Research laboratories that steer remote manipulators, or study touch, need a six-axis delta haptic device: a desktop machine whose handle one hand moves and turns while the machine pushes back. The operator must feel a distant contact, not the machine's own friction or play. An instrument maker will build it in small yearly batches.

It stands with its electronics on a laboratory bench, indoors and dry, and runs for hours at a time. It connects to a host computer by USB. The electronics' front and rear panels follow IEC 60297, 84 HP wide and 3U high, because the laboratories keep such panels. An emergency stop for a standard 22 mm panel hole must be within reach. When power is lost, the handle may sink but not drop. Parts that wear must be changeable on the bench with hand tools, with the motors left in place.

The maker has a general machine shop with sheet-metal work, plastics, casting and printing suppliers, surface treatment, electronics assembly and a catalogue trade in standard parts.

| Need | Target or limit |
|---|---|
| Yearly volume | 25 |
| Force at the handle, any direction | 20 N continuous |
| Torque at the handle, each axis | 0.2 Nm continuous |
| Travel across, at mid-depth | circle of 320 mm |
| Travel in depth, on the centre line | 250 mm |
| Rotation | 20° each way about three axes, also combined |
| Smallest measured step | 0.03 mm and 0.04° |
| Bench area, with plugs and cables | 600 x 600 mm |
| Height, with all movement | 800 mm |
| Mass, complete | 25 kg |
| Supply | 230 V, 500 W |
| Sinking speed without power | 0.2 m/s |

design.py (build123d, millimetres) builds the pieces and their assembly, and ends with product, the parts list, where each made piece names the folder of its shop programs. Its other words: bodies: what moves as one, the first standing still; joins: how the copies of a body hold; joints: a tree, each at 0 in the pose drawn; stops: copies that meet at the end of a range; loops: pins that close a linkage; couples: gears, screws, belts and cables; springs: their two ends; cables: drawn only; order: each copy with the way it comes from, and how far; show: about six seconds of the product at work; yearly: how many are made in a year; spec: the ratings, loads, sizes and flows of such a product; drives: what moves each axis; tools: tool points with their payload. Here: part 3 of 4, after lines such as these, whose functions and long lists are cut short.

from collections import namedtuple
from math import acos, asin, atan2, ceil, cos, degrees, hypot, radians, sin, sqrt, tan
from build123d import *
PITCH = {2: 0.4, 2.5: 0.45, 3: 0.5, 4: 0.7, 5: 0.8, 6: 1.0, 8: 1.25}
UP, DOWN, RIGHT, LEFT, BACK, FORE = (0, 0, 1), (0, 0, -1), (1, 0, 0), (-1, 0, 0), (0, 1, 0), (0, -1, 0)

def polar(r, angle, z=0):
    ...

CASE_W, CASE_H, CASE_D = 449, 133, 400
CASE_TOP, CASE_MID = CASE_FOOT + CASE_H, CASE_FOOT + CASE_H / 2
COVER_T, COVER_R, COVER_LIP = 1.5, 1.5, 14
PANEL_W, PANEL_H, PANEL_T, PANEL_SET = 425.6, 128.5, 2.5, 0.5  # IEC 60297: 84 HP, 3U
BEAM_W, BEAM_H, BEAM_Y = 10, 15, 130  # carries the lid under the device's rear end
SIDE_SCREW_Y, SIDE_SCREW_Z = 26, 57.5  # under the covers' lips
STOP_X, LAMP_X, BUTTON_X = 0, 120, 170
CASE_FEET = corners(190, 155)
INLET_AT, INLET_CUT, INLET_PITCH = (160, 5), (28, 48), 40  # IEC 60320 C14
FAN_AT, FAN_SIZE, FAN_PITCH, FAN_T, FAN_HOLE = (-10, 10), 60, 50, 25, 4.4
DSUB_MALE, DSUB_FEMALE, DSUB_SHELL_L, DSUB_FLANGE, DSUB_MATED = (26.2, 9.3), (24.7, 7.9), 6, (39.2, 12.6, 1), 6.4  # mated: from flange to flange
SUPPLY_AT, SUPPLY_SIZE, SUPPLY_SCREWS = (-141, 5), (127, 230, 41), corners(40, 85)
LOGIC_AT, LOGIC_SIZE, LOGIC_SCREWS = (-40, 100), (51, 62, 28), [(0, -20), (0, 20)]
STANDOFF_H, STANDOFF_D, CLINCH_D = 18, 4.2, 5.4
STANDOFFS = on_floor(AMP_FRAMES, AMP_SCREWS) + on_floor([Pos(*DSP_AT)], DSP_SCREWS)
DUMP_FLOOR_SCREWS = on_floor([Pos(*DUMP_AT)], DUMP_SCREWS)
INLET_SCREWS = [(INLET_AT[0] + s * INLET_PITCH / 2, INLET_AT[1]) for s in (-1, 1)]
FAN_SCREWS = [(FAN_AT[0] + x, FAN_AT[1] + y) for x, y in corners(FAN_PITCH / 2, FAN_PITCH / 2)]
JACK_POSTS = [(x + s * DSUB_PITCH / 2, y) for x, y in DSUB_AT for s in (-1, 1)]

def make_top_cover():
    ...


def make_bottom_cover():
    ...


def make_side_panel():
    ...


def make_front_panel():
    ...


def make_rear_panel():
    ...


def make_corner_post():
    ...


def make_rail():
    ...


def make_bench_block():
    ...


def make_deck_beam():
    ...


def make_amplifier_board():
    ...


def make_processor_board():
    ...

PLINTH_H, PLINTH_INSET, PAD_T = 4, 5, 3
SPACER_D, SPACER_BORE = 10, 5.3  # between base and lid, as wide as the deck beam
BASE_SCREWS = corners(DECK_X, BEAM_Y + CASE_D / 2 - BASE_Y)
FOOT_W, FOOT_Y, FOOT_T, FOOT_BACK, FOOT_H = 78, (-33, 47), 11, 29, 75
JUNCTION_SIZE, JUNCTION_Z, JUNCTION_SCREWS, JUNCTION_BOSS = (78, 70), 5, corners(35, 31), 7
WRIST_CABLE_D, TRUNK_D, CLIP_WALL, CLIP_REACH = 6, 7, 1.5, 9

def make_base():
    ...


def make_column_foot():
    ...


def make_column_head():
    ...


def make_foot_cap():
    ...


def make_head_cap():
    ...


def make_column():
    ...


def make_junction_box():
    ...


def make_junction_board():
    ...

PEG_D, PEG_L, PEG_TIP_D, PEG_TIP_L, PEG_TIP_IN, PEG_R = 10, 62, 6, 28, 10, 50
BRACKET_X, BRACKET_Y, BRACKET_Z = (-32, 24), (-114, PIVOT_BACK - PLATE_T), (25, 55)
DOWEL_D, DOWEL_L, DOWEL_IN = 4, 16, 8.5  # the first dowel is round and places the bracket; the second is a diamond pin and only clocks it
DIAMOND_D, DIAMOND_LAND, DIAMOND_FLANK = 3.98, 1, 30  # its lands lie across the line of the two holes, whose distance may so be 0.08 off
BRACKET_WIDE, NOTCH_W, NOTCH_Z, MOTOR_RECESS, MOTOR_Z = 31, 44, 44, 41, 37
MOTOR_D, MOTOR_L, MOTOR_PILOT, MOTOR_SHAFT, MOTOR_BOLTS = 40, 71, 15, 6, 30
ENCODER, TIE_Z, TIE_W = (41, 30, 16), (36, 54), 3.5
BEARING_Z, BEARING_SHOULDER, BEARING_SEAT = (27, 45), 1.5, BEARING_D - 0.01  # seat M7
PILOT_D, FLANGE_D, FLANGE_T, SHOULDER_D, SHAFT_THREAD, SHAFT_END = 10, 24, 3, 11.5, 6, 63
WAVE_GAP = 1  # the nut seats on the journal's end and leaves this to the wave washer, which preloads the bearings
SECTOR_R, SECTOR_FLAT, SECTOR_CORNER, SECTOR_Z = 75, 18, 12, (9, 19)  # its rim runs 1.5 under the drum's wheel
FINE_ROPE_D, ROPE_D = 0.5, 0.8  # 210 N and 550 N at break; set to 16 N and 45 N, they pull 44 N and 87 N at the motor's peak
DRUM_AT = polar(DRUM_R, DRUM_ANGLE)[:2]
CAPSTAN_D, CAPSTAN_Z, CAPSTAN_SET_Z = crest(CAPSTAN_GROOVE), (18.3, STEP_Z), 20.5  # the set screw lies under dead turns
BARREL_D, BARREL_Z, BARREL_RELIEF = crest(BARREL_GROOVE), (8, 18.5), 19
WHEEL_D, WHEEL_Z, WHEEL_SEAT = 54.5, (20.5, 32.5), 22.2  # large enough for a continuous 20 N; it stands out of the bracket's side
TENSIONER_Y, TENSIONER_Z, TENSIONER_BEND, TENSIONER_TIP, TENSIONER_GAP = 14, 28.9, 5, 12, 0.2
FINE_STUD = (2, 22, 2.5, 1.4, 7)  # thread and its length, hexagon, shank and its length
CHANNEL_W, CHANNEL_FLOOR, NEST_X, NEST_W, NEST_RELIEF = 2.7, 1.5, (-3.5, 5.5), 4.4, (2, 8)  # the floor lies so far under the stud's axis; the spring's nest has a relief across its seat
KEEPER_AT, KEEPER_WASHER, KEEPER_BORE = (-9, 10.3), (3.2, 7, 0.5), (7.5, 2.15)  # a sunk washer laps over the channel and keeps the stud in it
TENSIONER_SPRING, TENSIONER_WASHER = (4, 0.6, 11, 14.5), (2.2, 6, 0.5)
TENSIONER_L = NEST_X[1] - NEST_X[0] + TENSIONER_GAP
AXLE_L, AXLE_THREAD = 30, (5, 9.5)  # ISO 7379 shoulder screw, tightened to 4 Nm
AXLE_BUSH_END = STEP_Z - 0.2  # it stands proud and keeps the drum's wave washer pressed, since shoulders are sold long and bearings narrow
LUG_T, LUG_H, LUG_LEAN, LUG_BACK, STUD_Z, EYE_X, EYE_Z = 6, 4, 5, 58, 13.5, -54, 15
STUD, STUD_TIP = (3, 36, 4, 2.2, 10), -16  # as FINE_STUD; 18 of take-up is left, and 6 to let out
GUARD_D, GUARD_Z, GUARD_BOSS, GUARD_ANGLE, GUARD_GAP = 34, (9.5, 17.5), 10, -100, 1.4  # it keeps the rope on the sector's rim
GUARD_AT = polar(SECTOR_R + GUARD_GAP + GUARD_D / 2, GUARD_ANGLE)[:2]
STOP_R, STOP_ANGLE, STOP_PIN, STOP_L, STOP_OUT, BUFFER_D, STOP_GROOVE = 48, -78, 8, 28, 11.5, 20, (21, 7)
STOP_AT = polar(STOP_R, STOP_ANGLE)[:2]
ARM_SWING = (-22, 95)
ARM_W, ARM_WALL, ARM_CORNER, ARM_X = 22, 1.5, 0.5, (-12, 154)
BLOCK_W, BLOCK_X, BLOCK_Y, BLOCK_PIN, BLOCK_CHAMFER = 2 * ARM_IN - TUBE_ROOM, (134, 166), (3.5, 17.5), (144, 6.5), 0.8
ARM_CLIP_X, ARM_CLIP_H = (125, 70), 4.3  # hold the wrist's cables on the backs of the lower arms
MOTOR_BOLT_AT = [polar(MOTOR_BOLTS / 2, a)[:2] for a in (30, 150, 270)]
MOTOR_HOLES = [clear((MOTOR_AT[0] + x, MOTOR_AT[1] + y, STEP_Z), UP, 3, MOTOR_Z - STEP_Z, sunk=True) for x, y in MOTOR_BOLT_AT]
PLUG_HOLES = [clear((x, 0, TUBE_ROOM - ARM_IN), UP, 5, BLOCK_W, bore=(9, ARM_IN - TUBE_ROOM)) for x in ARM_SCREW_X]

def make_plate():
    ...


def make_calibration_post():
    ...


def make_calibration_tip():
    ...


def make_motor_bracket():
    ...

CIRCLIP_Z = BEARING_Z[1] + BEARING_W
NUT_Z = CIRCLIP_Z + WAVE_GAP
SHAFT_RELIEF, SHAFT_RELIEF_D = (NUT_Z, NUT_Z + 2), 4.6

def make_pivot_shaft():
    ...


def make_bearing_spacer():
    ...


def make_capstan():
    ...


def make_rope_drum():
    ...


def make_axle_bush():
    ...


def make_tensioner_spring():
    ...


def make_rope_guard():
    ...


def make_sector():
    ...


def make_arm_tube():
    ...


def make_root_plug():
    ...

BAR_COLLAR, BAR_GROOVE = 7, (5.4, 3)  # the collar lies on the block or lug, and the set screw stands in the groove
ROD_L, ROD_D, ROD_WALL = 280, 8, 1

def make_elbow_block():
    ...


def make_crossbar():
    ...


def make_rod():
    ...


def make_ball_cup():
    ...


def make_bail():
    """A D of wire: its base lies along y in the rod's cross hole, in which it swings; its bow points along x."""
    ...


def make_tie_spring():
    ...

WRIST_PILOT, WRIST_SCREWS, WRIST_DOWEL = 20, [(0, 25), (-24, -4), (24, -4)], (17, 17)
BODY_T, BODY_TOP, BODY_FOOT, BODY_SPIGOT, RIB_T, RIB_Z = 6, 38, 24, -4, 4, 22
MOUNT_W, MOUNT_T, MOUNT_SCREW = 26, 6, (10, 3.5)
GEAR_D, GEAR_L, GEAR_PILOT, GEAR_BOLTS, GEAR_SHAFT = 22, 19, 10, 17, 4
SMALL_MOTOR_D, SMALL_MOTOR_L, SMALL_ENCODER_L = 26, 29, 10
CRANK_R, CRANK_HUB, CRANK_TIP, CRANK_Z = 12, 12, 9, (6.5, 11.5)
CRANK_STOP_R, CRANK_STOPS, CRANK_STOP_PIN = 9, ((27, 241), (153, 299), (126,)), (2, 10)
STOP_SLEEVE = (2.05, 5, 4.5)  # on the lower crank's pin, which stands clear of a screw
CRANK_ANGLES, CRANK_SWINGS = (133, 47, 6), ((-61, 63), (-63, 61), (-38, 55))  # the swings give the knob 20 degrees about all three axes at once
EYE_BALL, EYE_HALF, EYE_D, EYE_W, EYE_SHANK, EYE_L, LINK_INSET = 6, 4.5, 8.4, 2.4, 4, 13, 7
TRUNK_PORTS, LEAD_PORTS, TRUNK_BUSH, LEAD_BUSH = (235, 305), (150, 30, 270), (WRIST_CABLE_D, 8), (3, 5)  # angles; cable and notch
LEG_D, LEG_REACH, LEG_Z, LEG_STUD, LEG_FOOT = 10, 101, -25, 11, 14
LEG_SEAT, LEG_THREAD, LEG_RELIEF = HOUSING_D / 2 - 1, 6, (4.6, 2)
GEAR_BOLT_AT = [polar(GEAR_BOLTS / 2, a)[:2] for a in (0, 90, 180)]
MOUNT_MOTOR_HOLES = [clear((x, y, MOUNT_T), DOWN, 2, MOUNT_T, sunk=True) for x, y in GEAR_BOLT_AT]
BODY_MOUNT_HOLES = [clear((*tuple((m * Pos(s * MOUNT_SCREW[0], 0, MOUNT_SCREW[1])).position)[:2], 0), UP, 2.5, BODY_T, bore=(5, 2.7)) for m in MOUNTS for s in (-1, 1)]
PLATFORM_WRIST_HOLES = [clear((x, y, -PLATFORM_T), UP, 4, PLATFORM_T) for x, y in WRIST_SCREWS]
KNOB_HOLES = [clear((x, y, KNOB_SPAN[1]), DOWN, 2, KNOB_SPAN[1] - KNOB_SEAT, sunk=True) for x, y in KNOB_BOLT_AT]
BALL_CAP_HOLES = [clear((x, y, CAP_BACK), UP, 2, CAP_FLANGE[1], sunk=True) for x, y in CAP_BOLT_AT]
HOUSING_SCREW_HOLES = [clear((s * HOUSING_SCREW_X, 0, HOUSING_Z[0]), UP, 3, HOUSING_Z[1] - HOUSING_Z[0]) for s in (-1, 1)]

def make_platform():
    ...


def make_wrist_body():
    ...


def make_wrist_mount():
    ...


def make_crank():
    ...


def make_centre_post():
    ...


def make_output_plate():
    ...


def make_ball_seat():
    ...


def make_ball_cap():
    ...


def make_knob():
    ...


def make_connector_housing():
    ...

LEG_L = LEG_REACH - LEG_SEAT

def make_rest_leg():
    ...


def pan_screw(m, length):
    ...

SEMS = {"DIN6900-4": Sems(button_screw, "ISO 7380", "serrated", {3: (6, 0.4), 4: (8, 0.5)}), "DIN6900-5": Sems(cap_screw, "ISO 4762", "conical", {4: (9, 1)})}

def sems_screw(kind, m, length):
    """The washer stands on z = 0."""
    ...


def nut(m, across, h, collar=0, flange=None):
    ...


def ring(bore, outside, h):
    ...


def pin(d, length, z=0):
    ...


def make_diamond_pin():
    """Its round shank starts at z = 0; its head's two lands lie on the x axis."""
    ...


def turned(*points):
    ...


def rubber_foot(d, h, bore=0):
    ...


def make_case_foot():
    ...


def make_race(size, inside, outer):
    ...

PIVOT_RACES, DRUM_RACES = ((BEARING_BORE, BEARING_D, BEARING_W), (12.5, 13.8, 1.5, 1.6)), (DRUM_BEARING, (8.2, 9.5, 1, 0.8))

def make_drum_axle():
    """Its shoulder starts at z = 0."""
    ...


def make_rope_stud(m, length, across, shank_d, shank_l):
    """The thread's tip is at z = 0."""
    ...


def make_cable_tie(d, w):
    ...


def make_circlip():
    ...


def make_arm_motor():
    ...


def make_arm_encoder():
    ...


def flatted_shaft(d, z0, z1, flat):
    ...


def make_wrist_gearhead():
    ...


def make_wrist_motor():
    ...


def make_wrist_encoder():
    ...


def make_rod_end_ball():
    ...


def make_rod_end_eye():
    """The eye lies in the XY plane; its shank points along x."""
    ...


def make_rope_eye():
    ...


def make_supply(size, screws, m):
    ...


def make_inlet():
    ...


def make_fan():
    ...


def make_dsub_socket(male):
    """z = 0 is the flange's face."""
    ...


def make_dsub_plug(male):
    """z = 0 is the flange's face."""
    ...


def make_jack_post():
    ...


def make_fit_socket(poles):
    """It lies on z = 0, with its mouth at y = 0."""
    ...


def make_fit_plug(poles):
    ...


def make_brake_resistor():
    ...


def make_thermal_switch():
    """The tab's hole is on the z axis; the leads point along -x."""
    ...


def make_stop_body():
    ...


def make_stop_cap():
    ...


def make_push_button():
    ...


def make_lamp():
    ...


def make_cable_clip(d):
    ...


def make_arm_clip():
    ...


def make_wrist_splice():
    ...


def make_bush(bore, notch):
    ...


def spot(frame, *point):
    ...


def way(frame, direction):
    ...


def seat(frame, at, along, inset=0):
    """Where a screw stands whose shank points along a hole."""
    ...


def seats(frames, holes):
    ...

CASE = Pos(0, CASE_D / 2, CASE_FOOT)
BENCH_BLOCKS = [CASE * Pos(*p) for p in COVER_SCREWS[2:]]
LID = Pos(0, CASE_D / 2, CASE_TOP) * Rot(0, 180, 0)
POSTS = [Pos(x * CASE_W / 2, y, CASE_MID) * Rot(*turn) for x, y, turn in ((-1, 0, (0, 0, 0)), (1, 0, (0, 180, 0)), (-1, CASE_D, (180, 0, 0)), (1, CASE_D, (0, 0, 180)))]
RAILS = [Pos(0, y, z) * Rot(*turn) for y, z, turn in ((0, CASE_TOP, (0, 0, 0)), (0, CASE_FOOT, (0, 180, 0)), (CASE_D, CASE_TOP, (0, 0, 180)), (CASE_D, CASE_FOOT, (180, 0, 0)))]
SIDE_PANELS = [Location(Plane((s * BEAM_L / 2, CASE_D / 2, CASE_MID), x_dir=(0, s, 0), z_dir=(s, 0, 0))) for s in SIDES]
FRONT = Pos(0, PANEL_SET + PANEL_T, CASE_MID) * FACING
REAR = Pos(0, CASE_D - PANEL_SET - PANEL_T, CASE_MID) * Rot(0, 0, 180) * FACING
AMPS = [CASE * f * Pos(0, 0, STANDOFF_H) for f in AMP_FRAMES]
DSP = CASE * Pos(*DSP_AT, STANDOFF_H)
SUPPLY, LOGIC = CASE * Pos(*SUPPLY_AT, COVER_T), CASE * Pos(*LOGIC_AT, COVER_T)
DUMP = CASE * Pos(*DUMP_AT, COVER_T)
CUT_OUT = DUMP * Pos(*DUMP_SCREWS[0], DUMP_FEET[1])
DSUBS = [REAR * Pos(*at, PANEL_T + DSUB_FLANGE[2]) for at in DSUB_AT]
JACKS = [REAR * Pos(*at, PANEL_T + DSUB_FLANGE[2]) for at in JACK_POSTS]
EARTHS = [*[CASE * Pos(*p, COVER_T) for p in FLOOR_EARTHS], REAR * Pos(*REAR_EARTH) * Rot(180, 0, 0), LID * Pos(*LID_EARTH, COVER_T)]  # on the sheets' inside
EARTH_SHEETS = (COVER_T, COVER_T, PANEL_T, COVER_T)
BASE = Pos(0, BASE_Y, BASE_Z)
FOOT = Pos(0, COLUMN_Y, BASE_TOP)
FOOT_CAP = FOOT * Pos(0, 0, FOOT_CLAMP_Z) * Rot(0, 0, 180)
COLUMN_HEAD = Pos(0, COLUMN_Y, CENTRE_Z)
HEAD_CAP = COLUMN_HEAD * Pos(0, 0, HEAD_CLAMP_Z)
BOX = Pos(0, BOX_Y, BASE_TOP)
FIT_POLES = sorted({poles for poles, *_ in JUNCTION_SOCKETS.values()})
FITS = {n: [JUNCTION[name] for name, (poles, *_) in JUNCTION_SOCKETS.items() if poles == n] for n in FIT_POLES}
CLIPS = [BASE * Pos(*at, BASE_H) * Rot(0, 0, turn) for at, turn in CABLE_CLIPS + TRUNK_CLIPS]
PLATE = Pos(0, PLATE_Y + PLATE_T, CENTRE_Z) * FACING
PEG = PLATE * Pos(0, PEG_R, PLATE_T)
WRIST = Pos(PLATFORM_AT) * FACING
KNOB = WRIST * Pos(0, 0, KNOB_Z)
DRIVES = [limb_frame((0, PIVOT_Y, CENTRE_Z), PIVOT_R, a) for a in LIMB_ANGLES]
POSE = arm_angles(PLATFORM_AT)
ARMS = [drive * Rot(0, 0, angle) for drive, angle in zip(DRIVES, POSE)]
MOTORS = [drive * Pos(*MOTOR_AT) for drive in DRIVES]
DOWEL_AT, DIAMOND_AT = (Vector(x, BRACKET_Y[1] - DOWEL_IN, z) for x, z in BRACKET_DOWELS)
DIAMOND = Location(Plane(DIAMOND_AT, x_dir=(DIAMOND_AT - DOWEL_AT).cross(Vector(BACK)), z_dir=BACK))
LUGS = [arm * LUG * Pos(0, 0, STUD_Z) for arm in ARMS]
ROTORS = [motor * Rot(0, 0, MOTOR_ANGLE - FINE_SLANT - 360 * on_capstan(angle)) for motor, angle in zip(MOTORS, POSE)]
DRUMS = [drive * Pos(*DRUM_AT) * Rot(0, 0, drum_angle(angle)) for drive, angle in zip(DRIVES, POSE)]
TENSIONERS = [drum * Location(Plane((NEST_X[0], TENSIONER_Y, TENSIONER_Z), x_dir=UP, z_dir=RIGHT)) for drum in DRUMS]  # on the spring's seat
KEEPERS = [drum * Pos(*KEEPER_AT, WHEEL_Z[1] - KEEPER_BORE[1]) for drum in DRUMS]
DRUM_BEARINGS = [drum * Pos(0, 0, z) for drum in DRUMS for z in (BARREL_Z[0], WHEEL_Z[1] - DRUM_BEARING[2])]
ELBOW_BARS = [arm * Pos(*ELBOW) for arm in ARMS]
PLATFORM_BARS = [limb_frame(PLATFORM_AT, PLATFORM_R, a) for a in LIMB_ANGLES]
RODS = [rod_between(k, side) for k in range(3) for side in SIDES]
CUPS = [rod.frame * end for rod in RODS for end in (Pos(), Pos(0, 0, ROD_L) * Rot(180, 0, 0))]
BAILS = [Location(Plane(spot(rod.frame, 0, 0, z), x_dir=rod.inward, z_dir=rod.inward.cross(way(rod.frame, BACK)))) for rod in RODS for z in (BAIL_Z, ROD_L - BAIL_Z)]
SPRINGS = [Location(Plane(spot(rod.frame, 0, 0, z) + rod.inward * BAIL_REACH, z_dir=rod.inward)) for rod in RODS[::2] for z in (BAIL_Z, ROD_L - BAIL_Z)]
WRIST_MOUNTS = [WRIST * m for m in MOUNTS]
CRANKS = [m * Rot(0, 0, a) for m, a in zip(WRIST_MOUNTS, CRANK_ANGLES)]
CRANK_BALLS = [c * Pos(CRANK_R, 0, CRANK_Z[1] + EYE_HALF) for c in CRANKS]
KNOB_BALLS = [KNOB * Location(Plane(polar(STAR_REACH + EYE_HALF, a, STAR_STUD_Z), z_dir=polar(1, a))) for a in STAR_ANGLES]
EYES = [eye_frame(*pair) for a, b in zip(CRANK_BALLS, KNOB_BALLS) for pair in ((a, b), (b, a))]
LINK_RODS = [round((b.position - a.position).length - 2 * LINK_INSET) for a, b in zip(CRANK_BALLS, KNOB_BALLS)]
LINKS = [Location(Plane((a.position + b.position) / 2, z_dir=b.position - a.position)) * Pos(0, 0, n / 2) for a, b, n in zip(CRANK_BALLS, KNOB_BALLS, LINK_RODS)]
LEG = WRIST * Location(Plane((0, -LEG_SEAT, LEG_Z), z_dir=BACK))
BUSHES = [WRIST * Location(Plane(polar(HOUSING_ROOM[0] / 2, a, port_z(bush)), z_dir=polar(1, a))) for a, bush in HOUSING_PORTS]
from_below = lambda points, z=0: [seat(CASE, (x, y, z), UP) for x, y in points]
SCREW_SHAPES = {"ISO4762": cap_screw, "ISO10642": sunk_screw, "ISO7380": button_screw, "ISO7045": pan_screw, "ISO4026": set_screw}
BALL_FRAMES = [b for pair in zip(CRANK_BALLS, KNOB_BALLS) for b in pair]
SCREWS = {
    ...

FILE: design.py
    "Motor screw": ("ISO10642", 3, 8, seats(DRIVES, MOTOR_HOLES)),
    "Capstan screw": ("ISO4026", 2.5, 3, [seat(r, (MOTOR_SHAFT / 2 - 0.5, 0, CAPSTAN_SET_Z), LEFT, -3) for r in ROTORS]),
    "Keeper screw": ("ISO7380", 3, 6, [keeper * Pos(0, 0, KEEPER_WASHER[2]) for keeper in KEEPERS]),
    "Guard screw": ("ISO7380", 4, 25, [seat(d, (*GUARD_AT, GUARD_Z[0] - 1), UP) for d in DRIVES]),
    "Rope screw": ("ISO7380", 3, 6, [seat(a, (EYE_X, SECTOR_FLAT + 0.8, EYE_Z), FORE) for a in ARMS]),
    "Arm screw": ("ISO4762", 5, 20, seats(ARMS, PLUG_HOLES)),
    "Crossbar screw": ("ISO4026", 3, 5, [seat(b, (0, -BAR_GROOVE[0] / 2, 0), BACK, -5) for b in ELBOW_BARS] + [seat(b, (0, BAR_GROOVE[0] / 2, 0), FORE, -5) for b in PLATFORM_BARS]),
    "Wrist screw": ("ISO4762", 4, 12, seats([WRIST], PLATFORM_WRIST_HOLES)),
    "Mount screw": ("ISO4762", 2.5, 8, seats([WRIST], BODY_MOUNT_HOLES)),
    "Gearhead screw": ("ISO10642", 2, 10, seats(WRIST_MOUNTS, MOUNT_MOTOR_HOLES)),
    "Crank screw": ("ISO4026", 3, 4, [seat(c, (0.5 - GEAR_SHAFT / 2, 0, sum(CRANK_Z) / 2), RIGHT, -4) for c in CRANKS]),
    "Rod end screw": ("ISO4762", 2, 14, [b * Pos(0, 0, EYE_HALF) for b in BALL_FRAMES]),
    "Centre screw": ("DIN6900-5", 4, 10, [seat(WRIST, (0, 0, BODY_SPIGOT), UP)]),
    "Ball cap screw": ("ISO10642", 2, 6, seats([KNOB], BALL_CAP_HOLES)),
    "Knob screw": ("ISO10642", 2, 8, seats([KNOB], KNOB_HOLES)),
    "Housing screw": ("ISO7380", 3, 30, seats([WRIST], HOUSING_SCREW_HOLES)),
}


def each(frames, part):
    return [frame * part for frame in frames]


def screws(name):
    standard, m, length, places = SCREWS[name]
    return each(places, sems_screw(SEMS[standard], m, length) if standard in SEMS else SCREW_SHAPES[standard](m, length))


if __name__ == "__main__":
    assembly = Compound(children=[
        CASE * make_bottom_cover(),  # Bottom cover-1
        LID * make_top_cover(),  # Top cover-1
        *each(SIDE_PANELS, make_side_panel()),  # Side panel
        FRONT * make_front_panel(),  # Front panel-1
        REAR * make_rear_panel(),  # Rear panel-1
        *each(POSTS, make_corner_post()),  # Corner post
        *each(RAILS, make_rail()),  # Rail
        Pos(0, CASE_D / 2 + BEAM_Y, CASE_MID + SIDE_SCREW_Z) * make_deck_beam(),  # Deck beam-1
        *screws("Rail screw"),  # Rail screw
        *screws("Side screw"),  # Side screw
        *screws("Panel screw"),  # Panel screw
        *screws("Floor screw"),  # Floor screw
        *each(BENCH_BLOCKS, make_bench_block()),  # Bench block
        *screws("Block screw"),  # Block screw
        *screws("Lid screw"),  # Lid screw
        *each([CASE * Pos(*p) for p in CASE_FEET], make_case_foot()),  # Case foot
        *each([CASE * Pos(*p, COVER_T) for p in CASE_FEET], turned((2, -0.9), (CLINCH_D / 2, -0.9), (CLINCH_D / 2, 0), (3.95, 0), (3.95, 2), (2, 2))),  # Foot nut
        *screws("Foot screw"),  # Foot screw
        *each([CASE * Pos(*p) for p in STANDOFFS], ring(3, STANDOFF_D, STANDOFF_H)),  # Standoff
        *each([tag * Pos(0, 0, -t) for tag, t in zip(EARTHS, EARTH_SHEETS)], turned((0, 0), (2, 0), (2, 11.5), (1.55, 12), (0, 12))),  # Earth stud
        *each(EARTHS, ring(4.3, 9, 0.8)),  # Earth tag
        *each([tag * Pos(0, 0, 0.8) for tag in EARTHS], nut(4, 7, 3.2, 1.8)),  # Earth nut
        SUPPLY * make_supply(SUPPLY_SIZE, SUPPLY_SCREWS, 4),  # Drive supply-1
        *screws("Supply screw"),  # Supply screw
        LOGIC * make_supply(LOGIC_SIZE, LOGIC_SCREWS, 3),  # Logic supply-1
        *screws("Logic screw"),  # Logic screw
        DUMP * make_brake_resistor(),  # Brake resistor-1
        CUT_OUT * make_thermal_switch(),  # Thermal switch-1
        *screws("Resistor screw"),  # Resistor screw
        *each(from_below(DUMP_FLOOR_SCREWS), nut(3, 5.5, 2.4)),  # Resistor nut
        *each(AMPS, make_amplifier_board()),  # Amplifier board
        DSP * make_processor_board(),  # Processor board-1
        *screws("Board screw"),  # Board screw
        REAR * Pos(*INLET_AT, PANEL_T) * make_inlet(),  # Mains inlet-1
        *screws("Inlet screw"),  # Inlet screw
        *each([seat(REAR, (*p, 0), UP) for p in INLET_SCREWS], nut(3, 5.5, 2.4, 1.6)),  # Inlet nut
        REAR * Pos(*FAN_AT) * make_fan(),  # Fan-1
        *screws("Fan screw"),  # Fan screw
        *each([seat(REAR, (*p, -FAN_T), UP) for p in FAN_SCREWS], nut(4, 7, 3.2, 1.8)),  # Fan nut
        DSUBS[0] * make_dsub_socket(male=False),  # Motor socket-1
        DSUBS[1] * make_dsub_socket(male=True),  # Encoder socket-1
        *each(JACKS, make_jack_post()),  # Jack post
        *each([REAR * Pos(*p) * Rot(180, 0, 30) for p in JACK_POSTS], nut(3, 5.5, 2.4)),  # Jack nut
        DSUBS[0] * Pos(0, 0, DSUB_MATED) * make_dsub_plug(male=True),  # Motor plug-1
        DSUBS[1] * Pos(0, 0, DSUB_MATED) * make_dsub_plug(male=False),  # Encoder plug-1
        *screws("Plug screw"),  # Plug screw
        FRONT * Pos(STOP_X, 0, PANEL_T) * make_stop_body(),  # Stop switch-1
        FRONT * Pos(STOP_X, 0, PANEL_T) * make_stop_cap(),  # Stop button-1
        FRONT * Pos(STOP_X, 0, -5) * nut(22, 27, 5),  # Stop nut-1
        FRONT * Pos(BUTTON_X, 0, PANEL_T) * make_push_button(),  # Force button-1
        FRONT * Pos(BUTTON_X, 0, -3) * nut(19, 22, 3),  # Button nut-1
        FRONT * Pos(LAMP_X, 0, PANEL_T) * make_lamp(),  # Status lamp-1
        FRONT * Pos(LAMP_X, 0, -2) * nut(6, 8, 2),  # Lamp nut-1

        BASE * make_base(),  # Base-1
        *each([BASE * Pos(*p, -PLINTH_H - PAD_T) for p in BASE_SCREWS], ring(SPACER_BORE, SPACER_D, PAD_T)),  # Base spacer
        *screws("Base screw"),  # Base screw
        FOOT * make_column_foot(),  # Column foot-1
        *screws("Flange screw"),  # Flange screw
        FOOT * Pos(0, 0, FOOT_T) * make_column(),  # Column-1
        FOOT_CAP * make_foot_cap(),  # Foot cap-1
        COLUMN_HEAD * make_column_head(),  # Column head-1
        HEAD_CAP * make_head_cap(),  # Head cap-1
        *screws("Clamp screw"),  # Clamp screw
        BOX * make_junction_box(),  # Junction box-1
        BOX * Pos(0, 0, JUNCTION_Z) * make_junction_board(),  # Junction board-1
        *each([seat(BOX, (*p, JUNCTION_Z), UP) for p in JUNCTION_SCREWS], pan_screw(2.9, 9.5)),  # Junction screw
        *screws("Box screw"),  # Box screw
        *each(FITS[2], make_fit_socket(2)),  # Socket 2 pole
        *each(FITS[4], make_fit_socket(4)),  # Socket 4 pole
        *each(FITS[6], make_fit_socket(6)),  # Socket 6 pole
        *each(FITS[8], make_fit_socket(8)),  # Socket 8 pole
        *each(FITS[12], make_fit_socket(12)),  # Socket 12 pole
        *each(FITS[14], make_fit_socket(14)),  # Socket 14 pole
        *each(FITS[2], make_fit_plug(2)),  # Plug 2 pole
        *each(FITS[4], make_fit_plug(4)),  # Plug 4 pole
        *each(FITS[6], make_fit_plug(6)),  # Plug 6 pole
        *each(FITS[8], make_fit_plug(8)),  # Plug 8 pole
        *each(FITS[12], make_fit_plug(12)),  # Plug 12 pole
        *each(FITS[14], make_fit_plug(14)),  # Plug 14 pole
        *each(CLIPS[:2], make_cable_clip(WRIST_CABLE_D)),  # Cable clip
        *each(CLIPS[2:], make_cable_clip(TRUNK_D)),  # Trunk clip
        *screws("Clip screw"),  # Clip screw
        PLATE * make_plate(),  # Plate-1
        *screws("Head screw"),  # Head screw

        PEG * make_calibration_post(),  # Calibration post-1
        PEG * Pos(0, 0, PEG_L) * make_calibration_tip(),  # Calibration tip-1
        *screws("Post screw"),  # Post screw

        *each(DRIVES, make_motor_bracket()),  # Motor bracket
        *screws("Bracket screw"),  # Bracket screw
        *each([seat(d, DOWEL_AT, FORE) for d in DRIVES], pin(DOWEL_D, DOWEL_L)),  # Bracket dowel
        *each([d * DIAMOND for d in DRIVES], make_diamond_pin()),  # Diamond pin
        *each([d * Pos(0, 0, z) for d in DRIVES for z in BEARING_Z], make_race(*PIVOT_RACES, outer=True)),  # Bearing outer ring
        *each([a * Pos(0, 0, z) for a in ARMS for z in BEARING_Z], make_race(*PIVOT_RACES, outer=False)),  # Bearing inner ring
        *each(DRIVES, make_bearing_spacer()),  # Bearing spacer
        *each([d * Pos(0, 0, CIRCLIP_Z) for d in DRIVES], make_circlip()),  # Circlip
        *each([d * Pos(*STOP_AT, BRACKET_Z[0] - STOP_OUT) for d in DRIVES], pin(STOP_PIN, STOP_L)),  # Stop pin
        *each([d * Pos(*STOP_AT, BRACKET_Z[0] - STOP_OUT) for d in DRIVES], ring(STOP_PIN - 0.4, BUFFER_D, STOP_OUT)),  # Stop buffer
        *each([m * Pos(0, 0, MOTOR_Z) for m in MOTORS], make_arm_motor()),  # Arm motor
        *each([m * Pos(0, 0, MOTOR_Z) for m in MOTORS], make_arm_encoder()),  # Arm encoder
        *each([m * Pos(0, 0, MOTOR_Z + z) * Rot(0, 0, turn) for m in MOTORS for z, turn in zip(TIE_Z, (0, 180))], make_cable_tie(MOTOR_D, TIE_W)),  # Motor tie
        *each(ROTORS, flatted_shaft(MOTOR_SHAFT, CAPSTAN_Z[0], MOTOR_Z + 29.9, (CAPSTAN_Z[0], CAPSTAN_SET_Z + 3))),  # Arm motor shaft
        *screws("Motor screw"),  # Motor screw
        *each(ROTORS, make_capstan()),  # Capstan
        *screws("Capstan screw"),  # Capstan screw
        *each(DRUMS, make_rope_drum()),  # Rope drum
        *each([t * Pos(0, 0, TENSIONER_TIP - NEST_X[0]) * Rot(180, 0, 0) for t in TENSIONERS], make_rope_stud(*FINE_STUD)),  # Tensioner stud
        *each(TENSIONERS, make_tensioner_spring()),  # Tensioner spring
        *each([t * Pos(0, 0, TENSIONER_L) for t in TENSIONERS], ring(*TENSIONER_WASHER)),  # Tensioner washer
        *each([t * Pos(0, 0, TENSIONER_L + TENSIONER_WASHER[2]) for t in TENSIONERS], nut(2, 4, 1.6, 0.6)),  # Tensioner nut
        *each(KEEPERS, ring(*KEEPER_WASHER)),  # Keeper washer
        *screws("Keeper screw"),  # Keeper screw
        *each([d * Pos(*DRUM_AT) for d in DRIVES], make_axle_bush()),  # Axle bush
        *each(DRUM_BEARINGS, make_race(*DRUM_RACES, outer=True)),  # Drum outer ring
        *each(DRUM_BEARINGS, make_race(*DRUM_RACES, outer=False)),  # Drum inner ring
        *each([d * Pos(0, 0, WHEEL_Z[1]) for d in DRUMS], ring(6.1, 8.2, AXLE_BUSH_END - WHEEL_Z[1])),  # Drum washer
        *each([d * Pos(0, 0, BARREL_Z[0]) for d in DRUMS], make_drum_axle()),  # Drum axle
        *each([d * Pos(*GUARD_AT) for d in DRIVES], make_rope_guard()),  # Rope guard
        *each([d * Pos(*GUARD_AT, GUARD_Z[0] - 1) for d in DRIVES], ring(4.3, 12, 1)),  # Guard washer
        *screws("Guard screw"),  # Guard screw
        *each(ARMS, make_pivot_shaft()),  # Pivot shaft
        *each([a * Pos(0, 0, CIRCLIP_Z) for a in ARMS], ring(8.1, 12, WAVE_GAP)),  # Wave washer
        *each([a * Pos(0, 0, NUT_Z) for a in ARMS], nut(SHAFT_THREAD, 10, 5.7, 2.1, (14.2, 1.1))),  # Pivot nut
        *each(ARMS, make_sector()),  # Sector
        *each([seat(lug, (STUD_TIP, 0, 0), LEFT) for lug in LUGS], make_rope_stud(*STUD)),  # Rope stud
        *each([seat(lug, (-LUG_T, 0, 0), RIGHT) for lug in LUGS], nut(3, 5.5, 2.4, 1.6)),  # Rope nut
        *each([seat(lug, (0, 0, 0), LEFT) for lug in LUGS], nut(3, 5.5, 1.5)),  # Rope lock nut
        *each([a * Location(Plane((EYE_X, SECTOR_FLAT, EYE_Z), x_dir=RIGHT, z_dir=BACK)) for a in ARMS], make_rope_eye()),  # Rope eye
        *screws("Rope screw"),  # Rope screw
        *each(ARMS, make_arm_tube()),  # Arm tube
        *each([a * Location(Plane((x, -ARM_W / 2, 0), x_dir=RIGHT, z_dir=FORE)) for a in ARMS[1:] for x in ARM_CLIP_X], make_arm_clip()),  # Arm clip
        *each(ARMS, make_root_plug()),  # Root plug
        *screws("Arm screw"),  # Arm screw
        *each(ARMS, make_elbow_block()),  # Elbow block
        *each([a * Pos(*BLOCK_PIN, -ARM_W / 2) for a in ARMS], pin(3, ARM_W)),  # Elbow pin
        *each(ELBOW_BARS + PLATFORM_BARS, make_crossbar()),  # Crossbar
        *screws("Crossbar screw"),  # Crossbar screw
        *each([rod.frame for rod in RODS], make_rod()),  # Rod
        *each(CUPS, make_ball_cup()),  # Ball cup
        *each(BAILS, make_bail()),  # Bail
        *each(SPRINGS, make_tie_spring()),  # Tie spring

        WRIST * make_platform(),  # Platform-1
        WRIST * make_wrist_body(),  # Wrist body-1
        *screws("Wrist screw"),  # Wrist screw
        WRIST * Pos(*WRIST_DOWEL, -5) * pin(3, 10),  # Wrist dowel-1
        *each(WRIST_MOUNTS, make_wrist_mount()),  # Wrist mount
        *screws("Mount screw"),  # Mount screw
        *each([m * Pos(polar(CRANK_STOP_R, a, 0.5)) for m, stops in zip(WRIST_MOUNTS, CRANK_STOPS) for a in stops], pin(*CRANK_STOP_PIN)),  # Crank stop
        WRIST_MOUNTS[2] * Pos(polar(CRANK_STOP_R, CRANK_STOPS[2][0], MOUNT_T)) * ring(*STOP_SLEEVE),  # Stop sleeve-1
        *each(WRIST_MOUNTS, make_wrist_gearhead()),  # Wrist gearhead
        *each(WRIST_MOUNTS, make_wrist_motor()),  # Wrist motor
        *each(WRIST_MOUNTS, make_wrist_encoder()),  # Wrist encoder
        *each([m * Pos(0, 0, -GEAR_L - 10) * Rot(0, 0, 90) for m in WRIST_MOUNTS], make_cable_tie(SMALL_MOTOR_D, 2.5)),  # Wrist tie
        *each([c * Rot(0, 0, 180) for c in CRANKS], flatted_shaft(GEAR_SHAFT, -11.9, CRANK_Z[1], (MOUNT_T, CRANK_Z[1]))),  # Wrist motor shaft
        *screws("Gearhead screw"),  # Gearhead screw
        *each(CRANKS, make_crank()),  # Crank
        *screws("Crank screw"),  # Crank screw
        *each(BALL_FRAMES, make_rod_end_ball()),  # Rod end ball
        *each(EYES, make_rod_end_eye()),  # Rod end eye
        *screws("Rod end screw"),  # Rod end screw
        *each([e * Location(Plane((EYE_L, 0, 0), z_dir=RIGHT)) for e in EYES], nut(2.5, 5, 1.25)),  # Link nut
        *each(LINKS[:2], pin(2.5, LINK_RODS[0], -LINK_RODS[0])),  # Long link
        *each(LINKS[2:], pin(2.5, LINK_RODS[2], -LINK_RODS[2])),  # Short link
        WRIST * make_centre_post(),  # Centre post-1
        *screws("Centre screw"),  # Centre screw
        KNOB * make_output_plate(),  # Output plate-1
        KNOB * make_ball_seat(),  # Ball seat-1
        KNOB * make_ball_cap(),  # Ball cap-1
        *screws("Ball cap screw"),  # Ball cap screw
        KNOB * make_knob(),  # Knob-1
        *screws("Knob screw"),  # Knob screw
        WRIST * make_connector_housing(),  # Connector housing-1
        *screws("Housing screw"),  # Housing screw
        WRIST * make_wrist_splice(),  # Wrist splice-1
        *each(BUSHES[:2], make_bush(*TRUNK_BUSH)),  # Trunk bush
        *each(BUSHES[2:], make_bush(*LEAD_BUSH)),  # Lead bush
        LEG * make_rest_leg(),  # Rest leg-1
        LEG * Pos(0, 0, -LEG_L) * rubber_foot(LEG_FOOT, PAD_T),  # Leg pad-1
    ])


# ---------------------------------------------------------------- the product
RED, BLACK, SLATE, GREY = "#a3162f anodised", "#2c2c2e anodised", "#8a94a0 anodised", "#c4c4be paint"
ALU, SHEET, STAINLESS, ACETAL = "aluminium 6061-T6", "aluminium 5052-H32", "stainless steel 303", "acetal (POM)"
TOUGH = "alloy steel 42CrMo4"  # bar that comes quenched and tempered
MADE = {
    "Bottom cover": (SHEET, GREY), "Top cover": (SHEET, GREY), "Side panel": (SHEET, GREY), "Front panel": (SHEET, "#e4f0e8 anodised"), "Rear panel": (SHEET, "aluminium"),
    "Corner post": (ALU, SLATE), "Rail": ("aluminium 6063-T6", SLATE), "Deck beam": (ALU, "aluminium"), "Bench block": (ALU, SLATE),
    "Amplifier board": ("FR4", "green plastic"), "Processor board": ("FR4", "green plastic"), "Junction board": ("FR4", "green plastic"),
    "Base": (ALU, "#353132 paint"), "Column foot": (ALU, BLACK), "Column": (ALU, BLACK), "Foot cap": (ALU, BLACK),
    "Column head": (ALU, BLACK), "Head cap": (ALU, BLACK), "Junction box": ("PA12", "black plastic"), "Plate": (ALU, "#48484c anodised"),
    "Calibration post": (ALU, BLACK), "Calibration tip": (STAINLESS, "stainless steel"), "Motor bracket": (ALU, BLACK), "Bearing spacer": (ALU, "aluminium"),
    "Capstan": (STAINLESS, "stainless steel"), "Rope guard": (ALU, RED), "Pivot shaft": (TOUGH, "blackened steel"), "Sector": (ALU, RED), "Arm tube": (ALU, RED),
    "Root plug": (ALU, RED), "Elbow block": (ALU, RED), "Crossbar": (TOUGH, "nickel"), "Rod": (ALU, "#84162a anodised"), "Ball cup": (ACETAL, "black plastic"),
    "Bail": ("stainless spring steel 301", "stainless steel"), "Tie spring": ("stainless spring steel 301", "stainless steel"),
    "Platform": (ALU, RED), "Wrist body": (ALU, RED), "Wrist mount": (ALU, RED), "Crank": (ALU, BLACK), "Centre post": (TOUGH, "nickel"),
    "Output plate": (ALU, BLACK), "Ball seat": (ACETAL, "black plastic"), "Ball cap": ("phosphor bronze", "bronze"), "Knob": (ALU, RED),
    "Connector housing": (ALU, RED), "Rest leg": (ALU, "#4a1c20 anodised"), "Rope drum": (ALU, BLACK), "Axle bush": (TOUGH, "blackened steel"),
    "Tensioner spring": ("stainless spring steel 301", "stainless steel"),
}


def thread(d, start, end, male=False, pitch=None):
    return {"male": male, "d": d, "pitch": pitch or PITCH[d], "from": list(start), "to": list(end)}


def unit(name, finish, grams, material="steel", *threads, **more):
    return {"bought": name, "finish": finish, "material": material, "grams": grams, **({"threads": list(threads)} if threads else {}), **more}


ARM_MOTOR = "coreless DC motor 40 x 71, 36 V 150 W, 0.18 Nm at 3 A, flatted shaft, with optical encoder 1000 lines"
WRIST_MOTOR = "coreless DC gear motor 26 mm, 36 V 10 W, planetary 24:1, 0.29 Nm, with encoder 512 lines"
STOP_SWITCH = "emergency stop switch 22 mm, two closed contacts, 24 V 2 A"
ROD_END = "rod end M2.5 with 6 mm ball, bore 2"
BOUGHT = {
    "Case foot": unit("rubber case foot 24 x 12", "black rubber", 5, "rubber"),
    "Foot nut": {"bought": "CLINCH M4"}, "Standoff": {"bought": f"STANDOFF M3x{STANDOFF_H}"}, "Earth stud": {"bought": "STUD M4x12"},
    "Earth tag": unit("ring terminal M4 for the earth wire", "brass", 0.35, "brass"), "Earth nut": {"bought": "ISO10511 M4"}, "Inlet nut": {"bought": "ISO10511 M3"},
    "Drive supply": unit("enclosed power supply 85-264 V to 36 V 500 W", "aluminium", 1300, "aluminium", *[thread(4, (*p, 0), (*p, 6)) for p in SUPPLY_SCREWS]),
    "Logic supply": unit("enclosed power supply 85-264 V to 5 V 15 W", "aluminium", 130, "aluminium", *[thread(3, (*p, 0), (*p, 6)) for p in LOGIC_SCREWS]),
    "Mains inlet": unit("IEC C14 mains inlet with switch and fuse, 250 V 6.3 A", "black plastic", 35, "plastic"),
    "Fan": unit("fan 60 x 25, 5 V 1 W", "black plastic", 55, "plastic"), "Fan nut": {"bought": "ISO10511 M4"},
    "Brake resistor": unit("aluminium-housed power resistor 10 ohm 50 W", "#c8a040 anodised", 32, "aluminium"), "Resistor nut": {"bought": "ISO4032 M3"},
    "Thermal switch": unit("bimetal thermal cut-out switch TO-220, opens at 70 C, 48 V 0.5 A", "black plastic", 1.8, "plastic"),
    # One pair is female at the panel and one male, so that the two trunks can't be swapped
    **{f"{use} socket": unit(f"D-sub 15 panel socket, {sex}, 5 A a pin", "zinc steel", 10, "steel") for use, sex in (("Motor", "female"), ("Encoder", "male"))},
    **{f"{use} plug": unit(f"D-sub 15 cable plug with hood, {sex}, 5 A a pin", "grey plastic", 25, "plastic") for use, sex in (("Motor", "male"), ("Encoder", "female"))},
    "Jack post": unit("D-sub jack post M3, 6.4 high", "nickel", 1.2, "brass", thread(3, (0, 0, 0), (0, 0, -8), True), thread(3, (0, 0, DSUB_MATED), (0, 0, 1))), "Jack nut": {"bought": "ISO4032 M3"},
    "Stop switch": unit(STOP_SWITCH, "#e8c020 plastic", 30, "plastic", thread(22, (0, 0, 0), (0, 0, -14), True, 1)),
    "Stop button": unit(STOP_SWITCH, "#c01420 plastic", 10, "plastic"),
    "Stop nut": unit("panel nut M22x1", "black plastic", 2, "plastic", thread(22, (0, 0, 0), (0, 0, 5), pitch=1)),
    "Force button": unit("push button switch 19 mm, stainless, 24 V 2 A", "stainless steel", 25, "stainless steel", thread(19, (0, 0, 0), (0, 0, -14), True, 1)),
    "Button nut": unit("panel nut M19x1", "nickel", 3, "brass", thread(19, (0, 0, 0), (0, 0, 3), pitch=1)),
    "Status lamp": unit("panel LED lamp 6 mm, green, 5 V 10 mA", "#203828 plastic", 2, "brass", thread(6, (0, 0, 0), (0, 0, -10), True, 0.5)),
    "Lamp nut": unit("panel nut M6x0.5", "nickel", 0.45, "brass", thread(6, (0, 0, 0), (0, 0, 2), pitch=0.5)),
    "Base spacer": unit(f"steel spacer {SPACER_D} x {SPACER_BORE} x {PAD_T}", "zinc steel", 1.3), "Leg pad": {"bought": f"FOOT {LEG_FOOT}x{PAD_T}"},
    "Junction screw": {"bought": "TAPPING 2.9x9.5"},
    **{f"Socket {n} pole": unit(f"Micro-Fit 3.0 right-angle header socket, {n} poles, 5 A a pin", "black plastic", round(0.3 + 0.17 * n, 1), "plastic") for n in FIT_POLES},
    **{f"Plug {n} pole": unit(f"Micro-Fit 3.0 cable plug with latch, {n} poles, 5 A a pin", "#c4c4c0 plastic", round(0.4 + 0.17 * n, 1), "nylon") for n in FIT_POLES},
    "Cable clip": unit("nylon P-clip for 6 mm cable", "black plastic", 0.6, "nylon"), "Trunk clip": unit("nylon P-clip for 7 mm cable", "black plastic", 0.6, "nylon"),
    "Motor tie": unit(f"nylon cable tie {TIE_W} wide", "black plastic", 0.6, "nylon"), "Wrist tie": unit("nylon cable tie 2.5 wide", "black plastic", 0.3, "nylon"),
    "Diamond pin": unit(f"diamond dowel pin {DOWEL_D} m6 x {DOWEL_L}, hardened and ground, head {DIAMOND_D} with lands of {DIAMOND_LAND}", "steel", 1.3),
    "Bracket dowel": {"bought": f"ISO2338 {DOWEL_D}x{DOWEL_L}"}, "Stop pin": {"bought": f"ISO2338 {STOP_PIN}x{STOP_L}"}, "Elbow pin": {"bought": f"ISO2338 3x{ARM_W}"}, "Wrist dowel": {"bought": "ISO2338 3x10"},
    "Crank stop": unit(f"ISO8734 hardened dowel pin {CRANK_STOP_PIN[0]} x {CRANK_STOP_PIN[1]}", "steel", 0.25), "Stop sleeve": unit("brass spacer 5 x 2.05 x 4.5", "brass", 0.6, "brass"),
    "Bearing outer ring": {"bought": "BEARING 608"}, "Bearing inner ring": {"bought": "BEARING 608"},
    "Drum outer ring": {"bought": "BEARING 686"}, "Drum inner ring": {"bought": "BEARING 686"},
    "Drum axle": unit(f"ISO7379 shoulder screw 6 x {AXLE_L}, M5, 12.9", "blackened steel", 10.5, "steel", thread(AXLE_THREAD[0], (0, 0, AXLE_L), (0, 0, AXLE_L + AXLE_THREAD[1]), True)),
    "Drum washer": unit("bearing preload wave washer 6.1 x 8.2, 1 free, 15 N at 0.5", "steel", 0.03, "spring steel"),
    "Wave washer": unit("bearing preload wave washer 8.1 x 12, 1.8 free, 90 N at 1", "steel", 0.15, "spring steel"),
    "Circlip": unit("inverted circlip for bores JV 22 x 1", "blackened steel", 1, "spring steel", flexible=True),
    "Stop buffer": unit("polyurethane rubber sleeve 20 x 7.6 x 11.5, 80 Shore A", "black rubber", 3.7, "rubber"),
    "Arm motor": unit(ARM_MOTOR, "#1c1c1e paint", 470, "steel", *[thread(3, (*p, 0), (*p, 6.5)) for p in MOTOR_BOLT_AT]),
    "Arm motor shaft": unit(ARM_MOTOR, "steel", 9), "Arm encoder": unit(ARM_MOTOR, "#38383c plastic", 25, "plastic"),
    "Guard washer": unit("ISO7093 M4 large washer", "stainless steel", 0.8),
    "Pivot nut": unit("DIN6926 flange lock nut M6", "zinc steel", 3.7, "steel", thread(SHAFT_THREAD, (0, 0, 0), (0, 0, 7.8))), "Rope nut": {"bought": "ISO10511 M3"}, "Rope lock nut": {"bought": "ISO4035 M3"},
    **{name: unit(f"swaged stud terminal M{m} x {length} with hexagon, for {d} wire rope", "stainless steel", grams, "stainless steel", thread(m, (0, 0, length), (0, 0, 0), True))
       for name, (m, length, *_), d, grams in (("Rope stud", STUD, ROPE_D, 2.5), ("Tensioner stud", FINE_STUD, FINE_ROPE_D, 0.7))},
    "Tensioner washer": unit("DIN9021 M2 large washer", "stainless steel", 0.1), "Tensioner nut": {"bought": "ISO10511 M2"}, "Keeper washer": {"bought": "ISO7089 M3"},
    "Rope eye": unit("swaged eye terminal M3 for 0.8 wire rope", "stainless steel", 0.17, "stainless steel"),
    "Wrist gearhead": unit(WRIST_MOTOR, "stainless steel", 45, "steel", *[thread(2, (*p, 0), (*p, -5)) for p in GEAR_BOLT_AT]),
    "Wrist motor": unit(WRIST_MOTOR, "#1c1c1e paint", 70), "Wrist encoder": unit(WRIST_MOTOR, "black plastic", 8, "plastic"), "Wrist motor shaft": unit(WRIST_MOTOR, "steel", 2.2),
    "Rod end ball": unit(ROD_END, "steel", 0.8),
    "Rod end eye": unit(ROD_END, "black plastic", 0.4, "nylon", thread(2.5, (EYE_L, 0, 0), (LINK_INSET - 1, 0, 0))),
    "Long link": {"bought": f"ROD M2.5x{LINK_RODS[0]}", "finish": "blackened steel"}, "Short link": {"bought": f"ROD M2.5x{LINK_RODS[2]}", "finish": "blackened steel"},
    "Link nut": {"bought": "ISO4035 M2.5", "finish": "blackened steel"},
    "Trunk bush": unit("slit rubber cable bush, 6 mm cable, 8 mm notch", "black rubber", 0.2, "rubber"), "Lead bush": unit("slit rubber cable bush, 3 mm cable, 5 mm notch", "black rubber", 0.12, "rubber"),
    "Wrist splice": unit("moulded cable splice, 2 cables to 3 leads, crimped terminals, on the ready-made wrist harness", "black plastic", 7, "plastic"),
    "Arm clip": unit("self-adhesive nylon clip for 6 mm cable", "black plastic", 0.25, "nylon"),
}
BRIGHT_SCREWS = ("Side screw", "Floor screw", "Block screw", "Lid screw", "Fan screw", "Guard screw", "Knob screw", "Rod end screw")
SEMS_GRAMS = {(3, 6): 0.6, (3, 8): 0.7, (3, 12): 0.9, (4, 6): 1.2, (4, 10): 2.4}


def bought_screw(name):
    standard, m, length, _ = SCREWS[name]
    finish = "stainless steel" if name in BRIGHT_SCREWS else "blackened steel"
    if standard not in SEMS:
        return {"bought": f"{standard} M{m}x{length}", "finish": finish}
    kind = SEMS[standard]
    return unit(f"screw M{m}x{length}, head to {kind.head}, with captive {kind.washer} lock washer, {standard}", finish, SEMS_GRAMS[m, length], finish.removeprefix("blackened "),
                thread(m, (0, 0, 0), (0, 0, kind.sizes[m][1] - length), True))


PIECES = {**{name: {"folder": name.lower().replace(" ", "_"), "material": material, "finish": finish} for name, (material, finish) in MADE.items()}, **BOUGHT,
          **{name: bought_screw(name) for name in SCREWS}}
PIECES["Pivot shaft"]["threads"] = [thread(SHAFT_THREAD, (0, 0, SHAFT_RELIEF[1]), (0, 0, SHAFT_END), True)]
PIECES["Rest leg"]["threads"] = [thread(LEG_THREAD, (0, 0, LEG_RELIEF[1]), (0, 0, LEG_STUD), True)]
PIECES["Connector housing"]["threads"] = [thread(LEG_THREAD, (0, -LEG_SEAT, LEG_Z), (0, LEG_STUD + 1.5 - LEG_SEAT, LEG_Z))]


def xyz(v):
    return [round(c, 4) for c in v]


def copies(name, count, group=0):
    """The names of the group-th batch of so many copies."""
    return [f"{name}-{group * count + n + 1}" for n in range(count)]


def batch(k, **counts):
    return [c for name, count in counts.items() for c in copies(name.replace("_", " "), count, k)]


LIMBS = range(3)
arm_clips = lambda k: copies("Arm clip", len(ARM_CLIP_X), k - 1) if k else []
crank_stops = lambda k: copies("Crank stop", 2, k)[:len(CRANK_STOPS[k])]
fits = lambda kind: [c for n in FIT_POLES for c in copies(f"{kind} {n} pole", len(FITS[n]))]
BODIES = {
    "frame": ["Base-1"],
    **{f"arm {k + 1}": batch(k, Sector=1, Arm_tube=1, Root_plug=1, Arm_screw=2, Elbow_block=1, Elbow_pin=1, Crossbar=1, Crossbar_screw=1, Pivot_shaft=1, Bearing_inner_ring=2,
                             Wave_washer=1, Pivot_nut=1, Rope_stud=1, Rope_nut=1, Rope_lock_nut=1, Rope_eye=1, Rope_screw=1) + arm_clips(k) for k in LIMBS},
    **{f"drum {k + 1}": batch(k, Rope_drum=1, Drum_outer_ring=2, Tensioner_stud=1, Tensioner_spring=1, Tensioner_washer=1, Tensioner_nut=1, Keeper_washer=1, Keeper_screw=1) for k in LIMBS},
    **{f"capstan {k + 1}": batch(k, Arm_motor_shaft=1, Capstan=1, Capstan_screw=1) for k in LIMBS},
    **{f"rod {n + 1}": batch(n, Rod=1, Ball_cup=2, Bail=2) + copies("Tie spring", 2, n // 2) * (1 - n % 2) for n in range(6)},
    "platform": batch(0, Platform=1, Wrist_body=1, Wrist_screw=3, Wrist_dowel=1, Wrist_mount=3, Crank_stop=5, Stop_sleeve=1, Mount_screw=6, Wrist_gearhead=3, Wrist_motor=3, Wrist_encoder=3, Wrist_tie=3, Gearhead_screw=9, Centre_post=1,
                      Centre_screw=1, Connector_housing=1, Housing_screw=2, Wrist_splice=1, Trunk_bush=2, Lead_bush=3, Rest_leg=1, Leg_pad=1) + batch(1, Crossbar=3, Crossbar_screw=3),
    **{f"crank {k + 1}": batch(k, Wrist_motor_shaft=1, Crank=1, Crank_screw=1) + batch(2 * k, Rod_end_ball=1, Rod_end_screw=1) for k in LIMBS},
    **{f"link {k + 1}": [rod, *batch(k, Rod_end_eye=2, Link_nut=2)] for k, rod in enumerate(("Long link-1", "Long link-2", "Short link-1"))},
    "knob": batch(0, Knob=1, Knob_screw=3, Output_plate=1, Ball_seat=1, Ball_cap=1, Ball_cap_screw=3) + [c for k in LIMBS for c in batch(2 * k + 1, Rod_end_ball=1, Rod_end_screw=1)],
}


def joint(name, kind, on, frame, **more):
    return {"name": name, "type": kind, "on": on, "moves": name, "at": xyz(frame.position), "axis": xyz(way(frame, UP)), **more}


KNOB_SWING = 20
JOINTS = ([joint(f"arm {k + 1}", "hinge", "frame", DRIVES[k], range=[round(a - POSE[k], 2) for a in ARM_SWING]) for k in LIMBS]
          + [joint(f"drum {k + 1}", "hinge", "frame", DRUMS[k] * Pos(0, 0, WHEEL_Z[0])) for k in LIMBS]
          + [joint(f"capstan {k + 1}", "hinge", "frame", ROTORS[k] * Pos(0, 0, MOTOR_Z + 10)) for k in LIMBS]
          + [joint("rod 1", "ball", "arm 1", RODS[0].frame), joint("platform", "ball", "rod 1", RODS[0].frame * Pos(0, 0, ROD_L))]
          + [joint(f"rod {n + 1}", "ball", "platform", rod.frame * Pos(0, 0, ROD_L)) for n, rod in enumerate(RODS) if n]
          + [joint("knob", "ball", "platform", KNOB, range={axis: [-KNOB_SWING, KNOB_SWING] for axis in ("tilt", "lean", "turn")})]
          + [joint(f"crank {k + 1}", "hinge", "platform", WRIST_MOUNTS[k], range=list(CRANK_SWINGS[k])) for k in LIMBS]
          + [joint(f"link {k + 1}", "ball", f"crank {k + 1}", CRANK_BALLS[k]) for k in LIMBS])
for k in LIMBS:
    JOINTS[k]["at"] = xyz(spot(DRIVES[k], 0, 0, sum(BRACKET_Z) / 2))
LOOPS = ([{"type": "ball", "between": [f"rod {n + 1}", f"arm {rod.limb + 1}"], "at": xyz(rod.elbow), "axis": xyz(way(rod.frame, UP))} for n, rod in enumerate(RODS) if n]
         + [{"type": "ball", "between": [f"link {k + 1}", "knob"], "at": xyz(KNOB_BALLS[k].position), "axis": xyz(way(KNOB_BALLS[k], UP))} for k in LIMBS])

JOINS = ([["Bottom cover-1", c, "press"] for c in batch(0, Foot_nut=4, Standoff=len(STANDOFFS), Earth_stud=2)]
         + [["Rear panel-1", "Earth stud-3", "press"], ["Top cover-1", "Earth stud-4", "press"]]
         + [j for spacer in copies("Base spacer", 4) for j in ([spacer, "Base-1", "glue"], [spacer, "Top cover-1", "rests"])]  # the glue only keeps them in place until the base is screwed down
         + [[c, "Column-1", "clamp"] for c in ("Column foot-1", "Foot cap-1", "Column head-1", "Head cap-1")]
         + [["Calibration tip-1", "Calibration post-1", "glue"], ["Wrist dowel-1", "Wrist body-1", "press"], ["Stop sleeve-1", "Crank stop-5", "glue"],
            ["Leg pad-1", "Rest leg-1", "glue"]]
         + [[c, "Connector housing-1", "clamp"] for c in batch(0, Trunk_bush=2, Lead_bush=3)]
         + [j for socket, plug in zip(fits("Socket"), fits("Plug")) for j in ([socket, "Junction board-1", "solder"], [plug, socket, "snap"])]
         + [[c, f"Wrist mount-{k + 1}", "glue"] for k in LIMBS for c in crank_stops(k)]  # retaining compound, so that the mount's foot stays flat; the hole's wall bears the crank
         + [[c, f"Rope drum-{k + 1}", "press"] for k in LIMBS for c in batch(k, Drum_outer_ring=2)]
         + [[c, f"Arm tube-{k + 1}", "glue"] for k in LIMBS for c in arm_clips(k)]
         + [[c, f"Motor bracket-{k + 1}", "press"] for k in LIMBS for c in batch(k, Bracket_dowel=1, Diamond_pin=1, Stop_pin=1, Axle_bush=1, Bearing_outer_ring=2)]
         + [j for k in (1, 2, 3) for j in ([f"Circlip-{k}", f"Motor bracket-{k}", "snap"], [f"Stop buffer-{k}", f"Stop pin-{k}", "press"], [f"Elbow pin-{k}", f"Elbow block-{k}", "press"],
                                          [f"Elbow block-{k}", f"Arm tube-{k}", "glue"], *[[tie, f"Arm motor-{k}", "tie"] for tie in copies("Motor tie", 2, k - 1)], [f"Wrist tie-{k}", f"Wrist motor-{k}", "tie"],
                                          [f"Capstan-{k}", f"Arm motor shaft-{k}", "glue"])]  # retaining compound, beside the set screw
         + [[f"Tensioner stud-{k}", f"Rope drum-{k}", "tie"] for k in (1, 2, 3)]  # by the wire rope that is swaged into it and wound round the wheel
         + [j for n in range(12) for j in ([f"Ball cup-{n + 1}", f"Rod-{n // 2 + 1}", "press"], [f"Bail-{n + 1}", f"Rod-{n // 2 + 1}", "linked"])])


# ---- order of assembly
def put(names, direction=UP, travel=60, frame=Pos()):
    return [{"put": [names] if isinstance(names, str) else list(names), "from": xyz(way(frame, direction)), "travel": travel}]


def screw_in(name, count=None, group=0, travel=0):
    """Steps for a batch of screws: those that point the same way go in together."""
    _, _, length, places = SCREWS[name]
    count, steps = count or len(places), {}
    for copy, place in zip(copies(name, count, group), places[group * count:]):
        steps.setdefault(tuple(round(c, 4) + 0.0 for c in way(place, UP)), []).append(copy)
    return [{"put": names, "from": list(direction), "travel": travel or length + 2} for direction, names in steps.items()]


def along(group, *moves):
    return [{"put": [group], "path": [xyz(move) for move in moves]}]


def first(*names):
    return [{"put": list(names)}]


def aside(name, *steps):
    return [{"group": name, "steps": [s for some in steps for s in some]}]


def drive_steps(k):
    one, drive, arm = lambda name: f"{name}-{k + 1}", DRIVES[k], ARMS[k]
    bearing = lambda n: put(batch(2 * k + n, Bearing_outer_ring=1, Bearing_inner_ring=1), UP, 40, drive)
    return [*aside(f"motor {k + 1}", first(one("Arm motor"), one("Arm encoder"), one("Arm motor shaft")), put(one("Capstan"), DOWN, 20, drive), screw_in("Capstan screw", 1, k),
                   [{"put": copies("Motor tie", 2, k), "in_place": "tied"}]),
            *aside(f"tensioner {k + 1}", first(one("Tensioner stud")), *[put(one(f"Tensioner {name}"), UP, 20, TENSIONERS[k]) for name in ("spring", "washer", "nut")]),
            *aside(f"drum {k + 1}", first(one("Rope drum")), *[put(batch(2 * k + n, Drum_outer_ring=1, Drum_inner_ring=1), side, 10, drive) for n, side in enumerate((DOWN, UP))],
                   put(f"@tensioner {k + 1}", UP, 10, drive), put(one("Keeper washer"), UP, 10, drive), screw_in("Keeper screw", 1, k),
                   put(one("Drum axle"), DOWN, 50, drive), put(one("Drum washer"), UP, 25, drive)),
            *aside(f"arm {k + 1}", first(one("Arm tube")), put(one("Root plug"), LEFT, 50, arm), put(one("Elbow block"), RIGHT, 30, arm), put(one("Elbow pin"), DOWN, 25, arm),
                   put(one("Crossbar"), DOWN, 50, arm), screw_in("Crossbar screw", 1, k), *[put(clip, FORE, 10, arm) for clip in arm_clips(k)],
                   put(one("Sector"), UP, 30, drive), put(one("Pivot shaft"), UP, 15, drive), screw_in("Arm screw", 2, k)),
            *aside(f"rope end {k + 1}", first(one("Rope stud")), put(one("Rope lock nut"), LEFT, 20, LUGS[k])),
            *aside(f"drive {k + 1}", first(one("Motor bracket")), put([one("Bracket dowel"), one("Diamond pin")], BACK, 20, drive), put(one("Stop pin"), DOWN, 25, drive), put(one("Stop buffer"), DOWN, 20, drive),
                   put(one("Axle bush"), UP, 20, drive),
                   bearing(0), put(one("Bearing spacer"), UP, 40, drive), bearing(1), put(one("Circlip"), UP, 15, drive),
                   put(f"@motor {k + 1}", UP, 60, drive), screw_in("Motor screw", 3, k), put(f"@drum {k + 1}", DOWN, 40, drive),
                   put(one("Rope guard"), DOWN, 20, drive), put(one("Guard washer"), DOWN, 10, drive), screw_in("Guard screw", 1, k),
                   put(f"@arm {k + 1}", DOWN, 70, drive), put(one("Wave washer"), UP, 20, drive), put(one("Pivot nut"), UP, 20, drive), put(one("Rope eye"), BACK, 10, arm), screw_in("Rope screw", 1, k),
                   along(f"@rope end {k + 1}", way(LUGS[k], (0.5 - STUD_TIP, 0, 0)), way(LUGS[k], (0, 0, -30))), put(one("Rope nut"), LEFT, 15, LUGS[k]))]


def wrist_drive_steps(k):
    one, mount = lambda name: f"{name}-{k + 1}", WRIST_MOUNTS[k]
    return [*aside(f"mount {k + 1}", first(one("Wrist mount")), put(crank_stops(k), UP, 15, mount), put("Stop sleeve-1", UP, 10, mount) if k == 2 else []),
            *aside(f"wrist drive {k + 1}", first(one("Wrist gearhead"), one("Wrist motor"), one("Wrist encoder"), one("Wrist motor shaft")), [{"put": [one("Wrist tie")], "in_place": "tied"}],
                   put(f"@mount {k + 1}", UP, 20, mount), screw_in("Gearhead screw", 3, k), put(one("Crank"), UP, 15, mount), screw_in("Crank screw", 1, k), put(f"@link {k + 1}", UP, 15, mount), screw_in("Rod end screw", 1, 2 * k))]


def link_steps(k):
    return aside(f"link {k + 1}", first(BODIES[f"link {k + 1}"][0]),
                 *[put(batch(2 * k + n, **parts), LEFT, 12, EYES[2 * k + n]) for n in (0, 1) for parts in (dict(Link_nut=1), dict(Rod_end_eye=1, Rod_end_ball=1))])


def rod_steps(n):
    return aside(f"rod {n + 1}", first(f"Rod-{n + 1}"), *[put(f"Ball cup-{2 * n + e + 1}", DOWN, 25, CUPS[2 * n + e]) for e in (0, 1)], [{"put": copies("Bail", 2, n), "in_place": "opened"}])

def earth_steps(n):
    return [step for name, side in (("stud", DOWN), ("tag", UP), ("nut", UP)) for step in put(f"Earth {name}-{n + 1}", side, 15, EARTHS[n])]
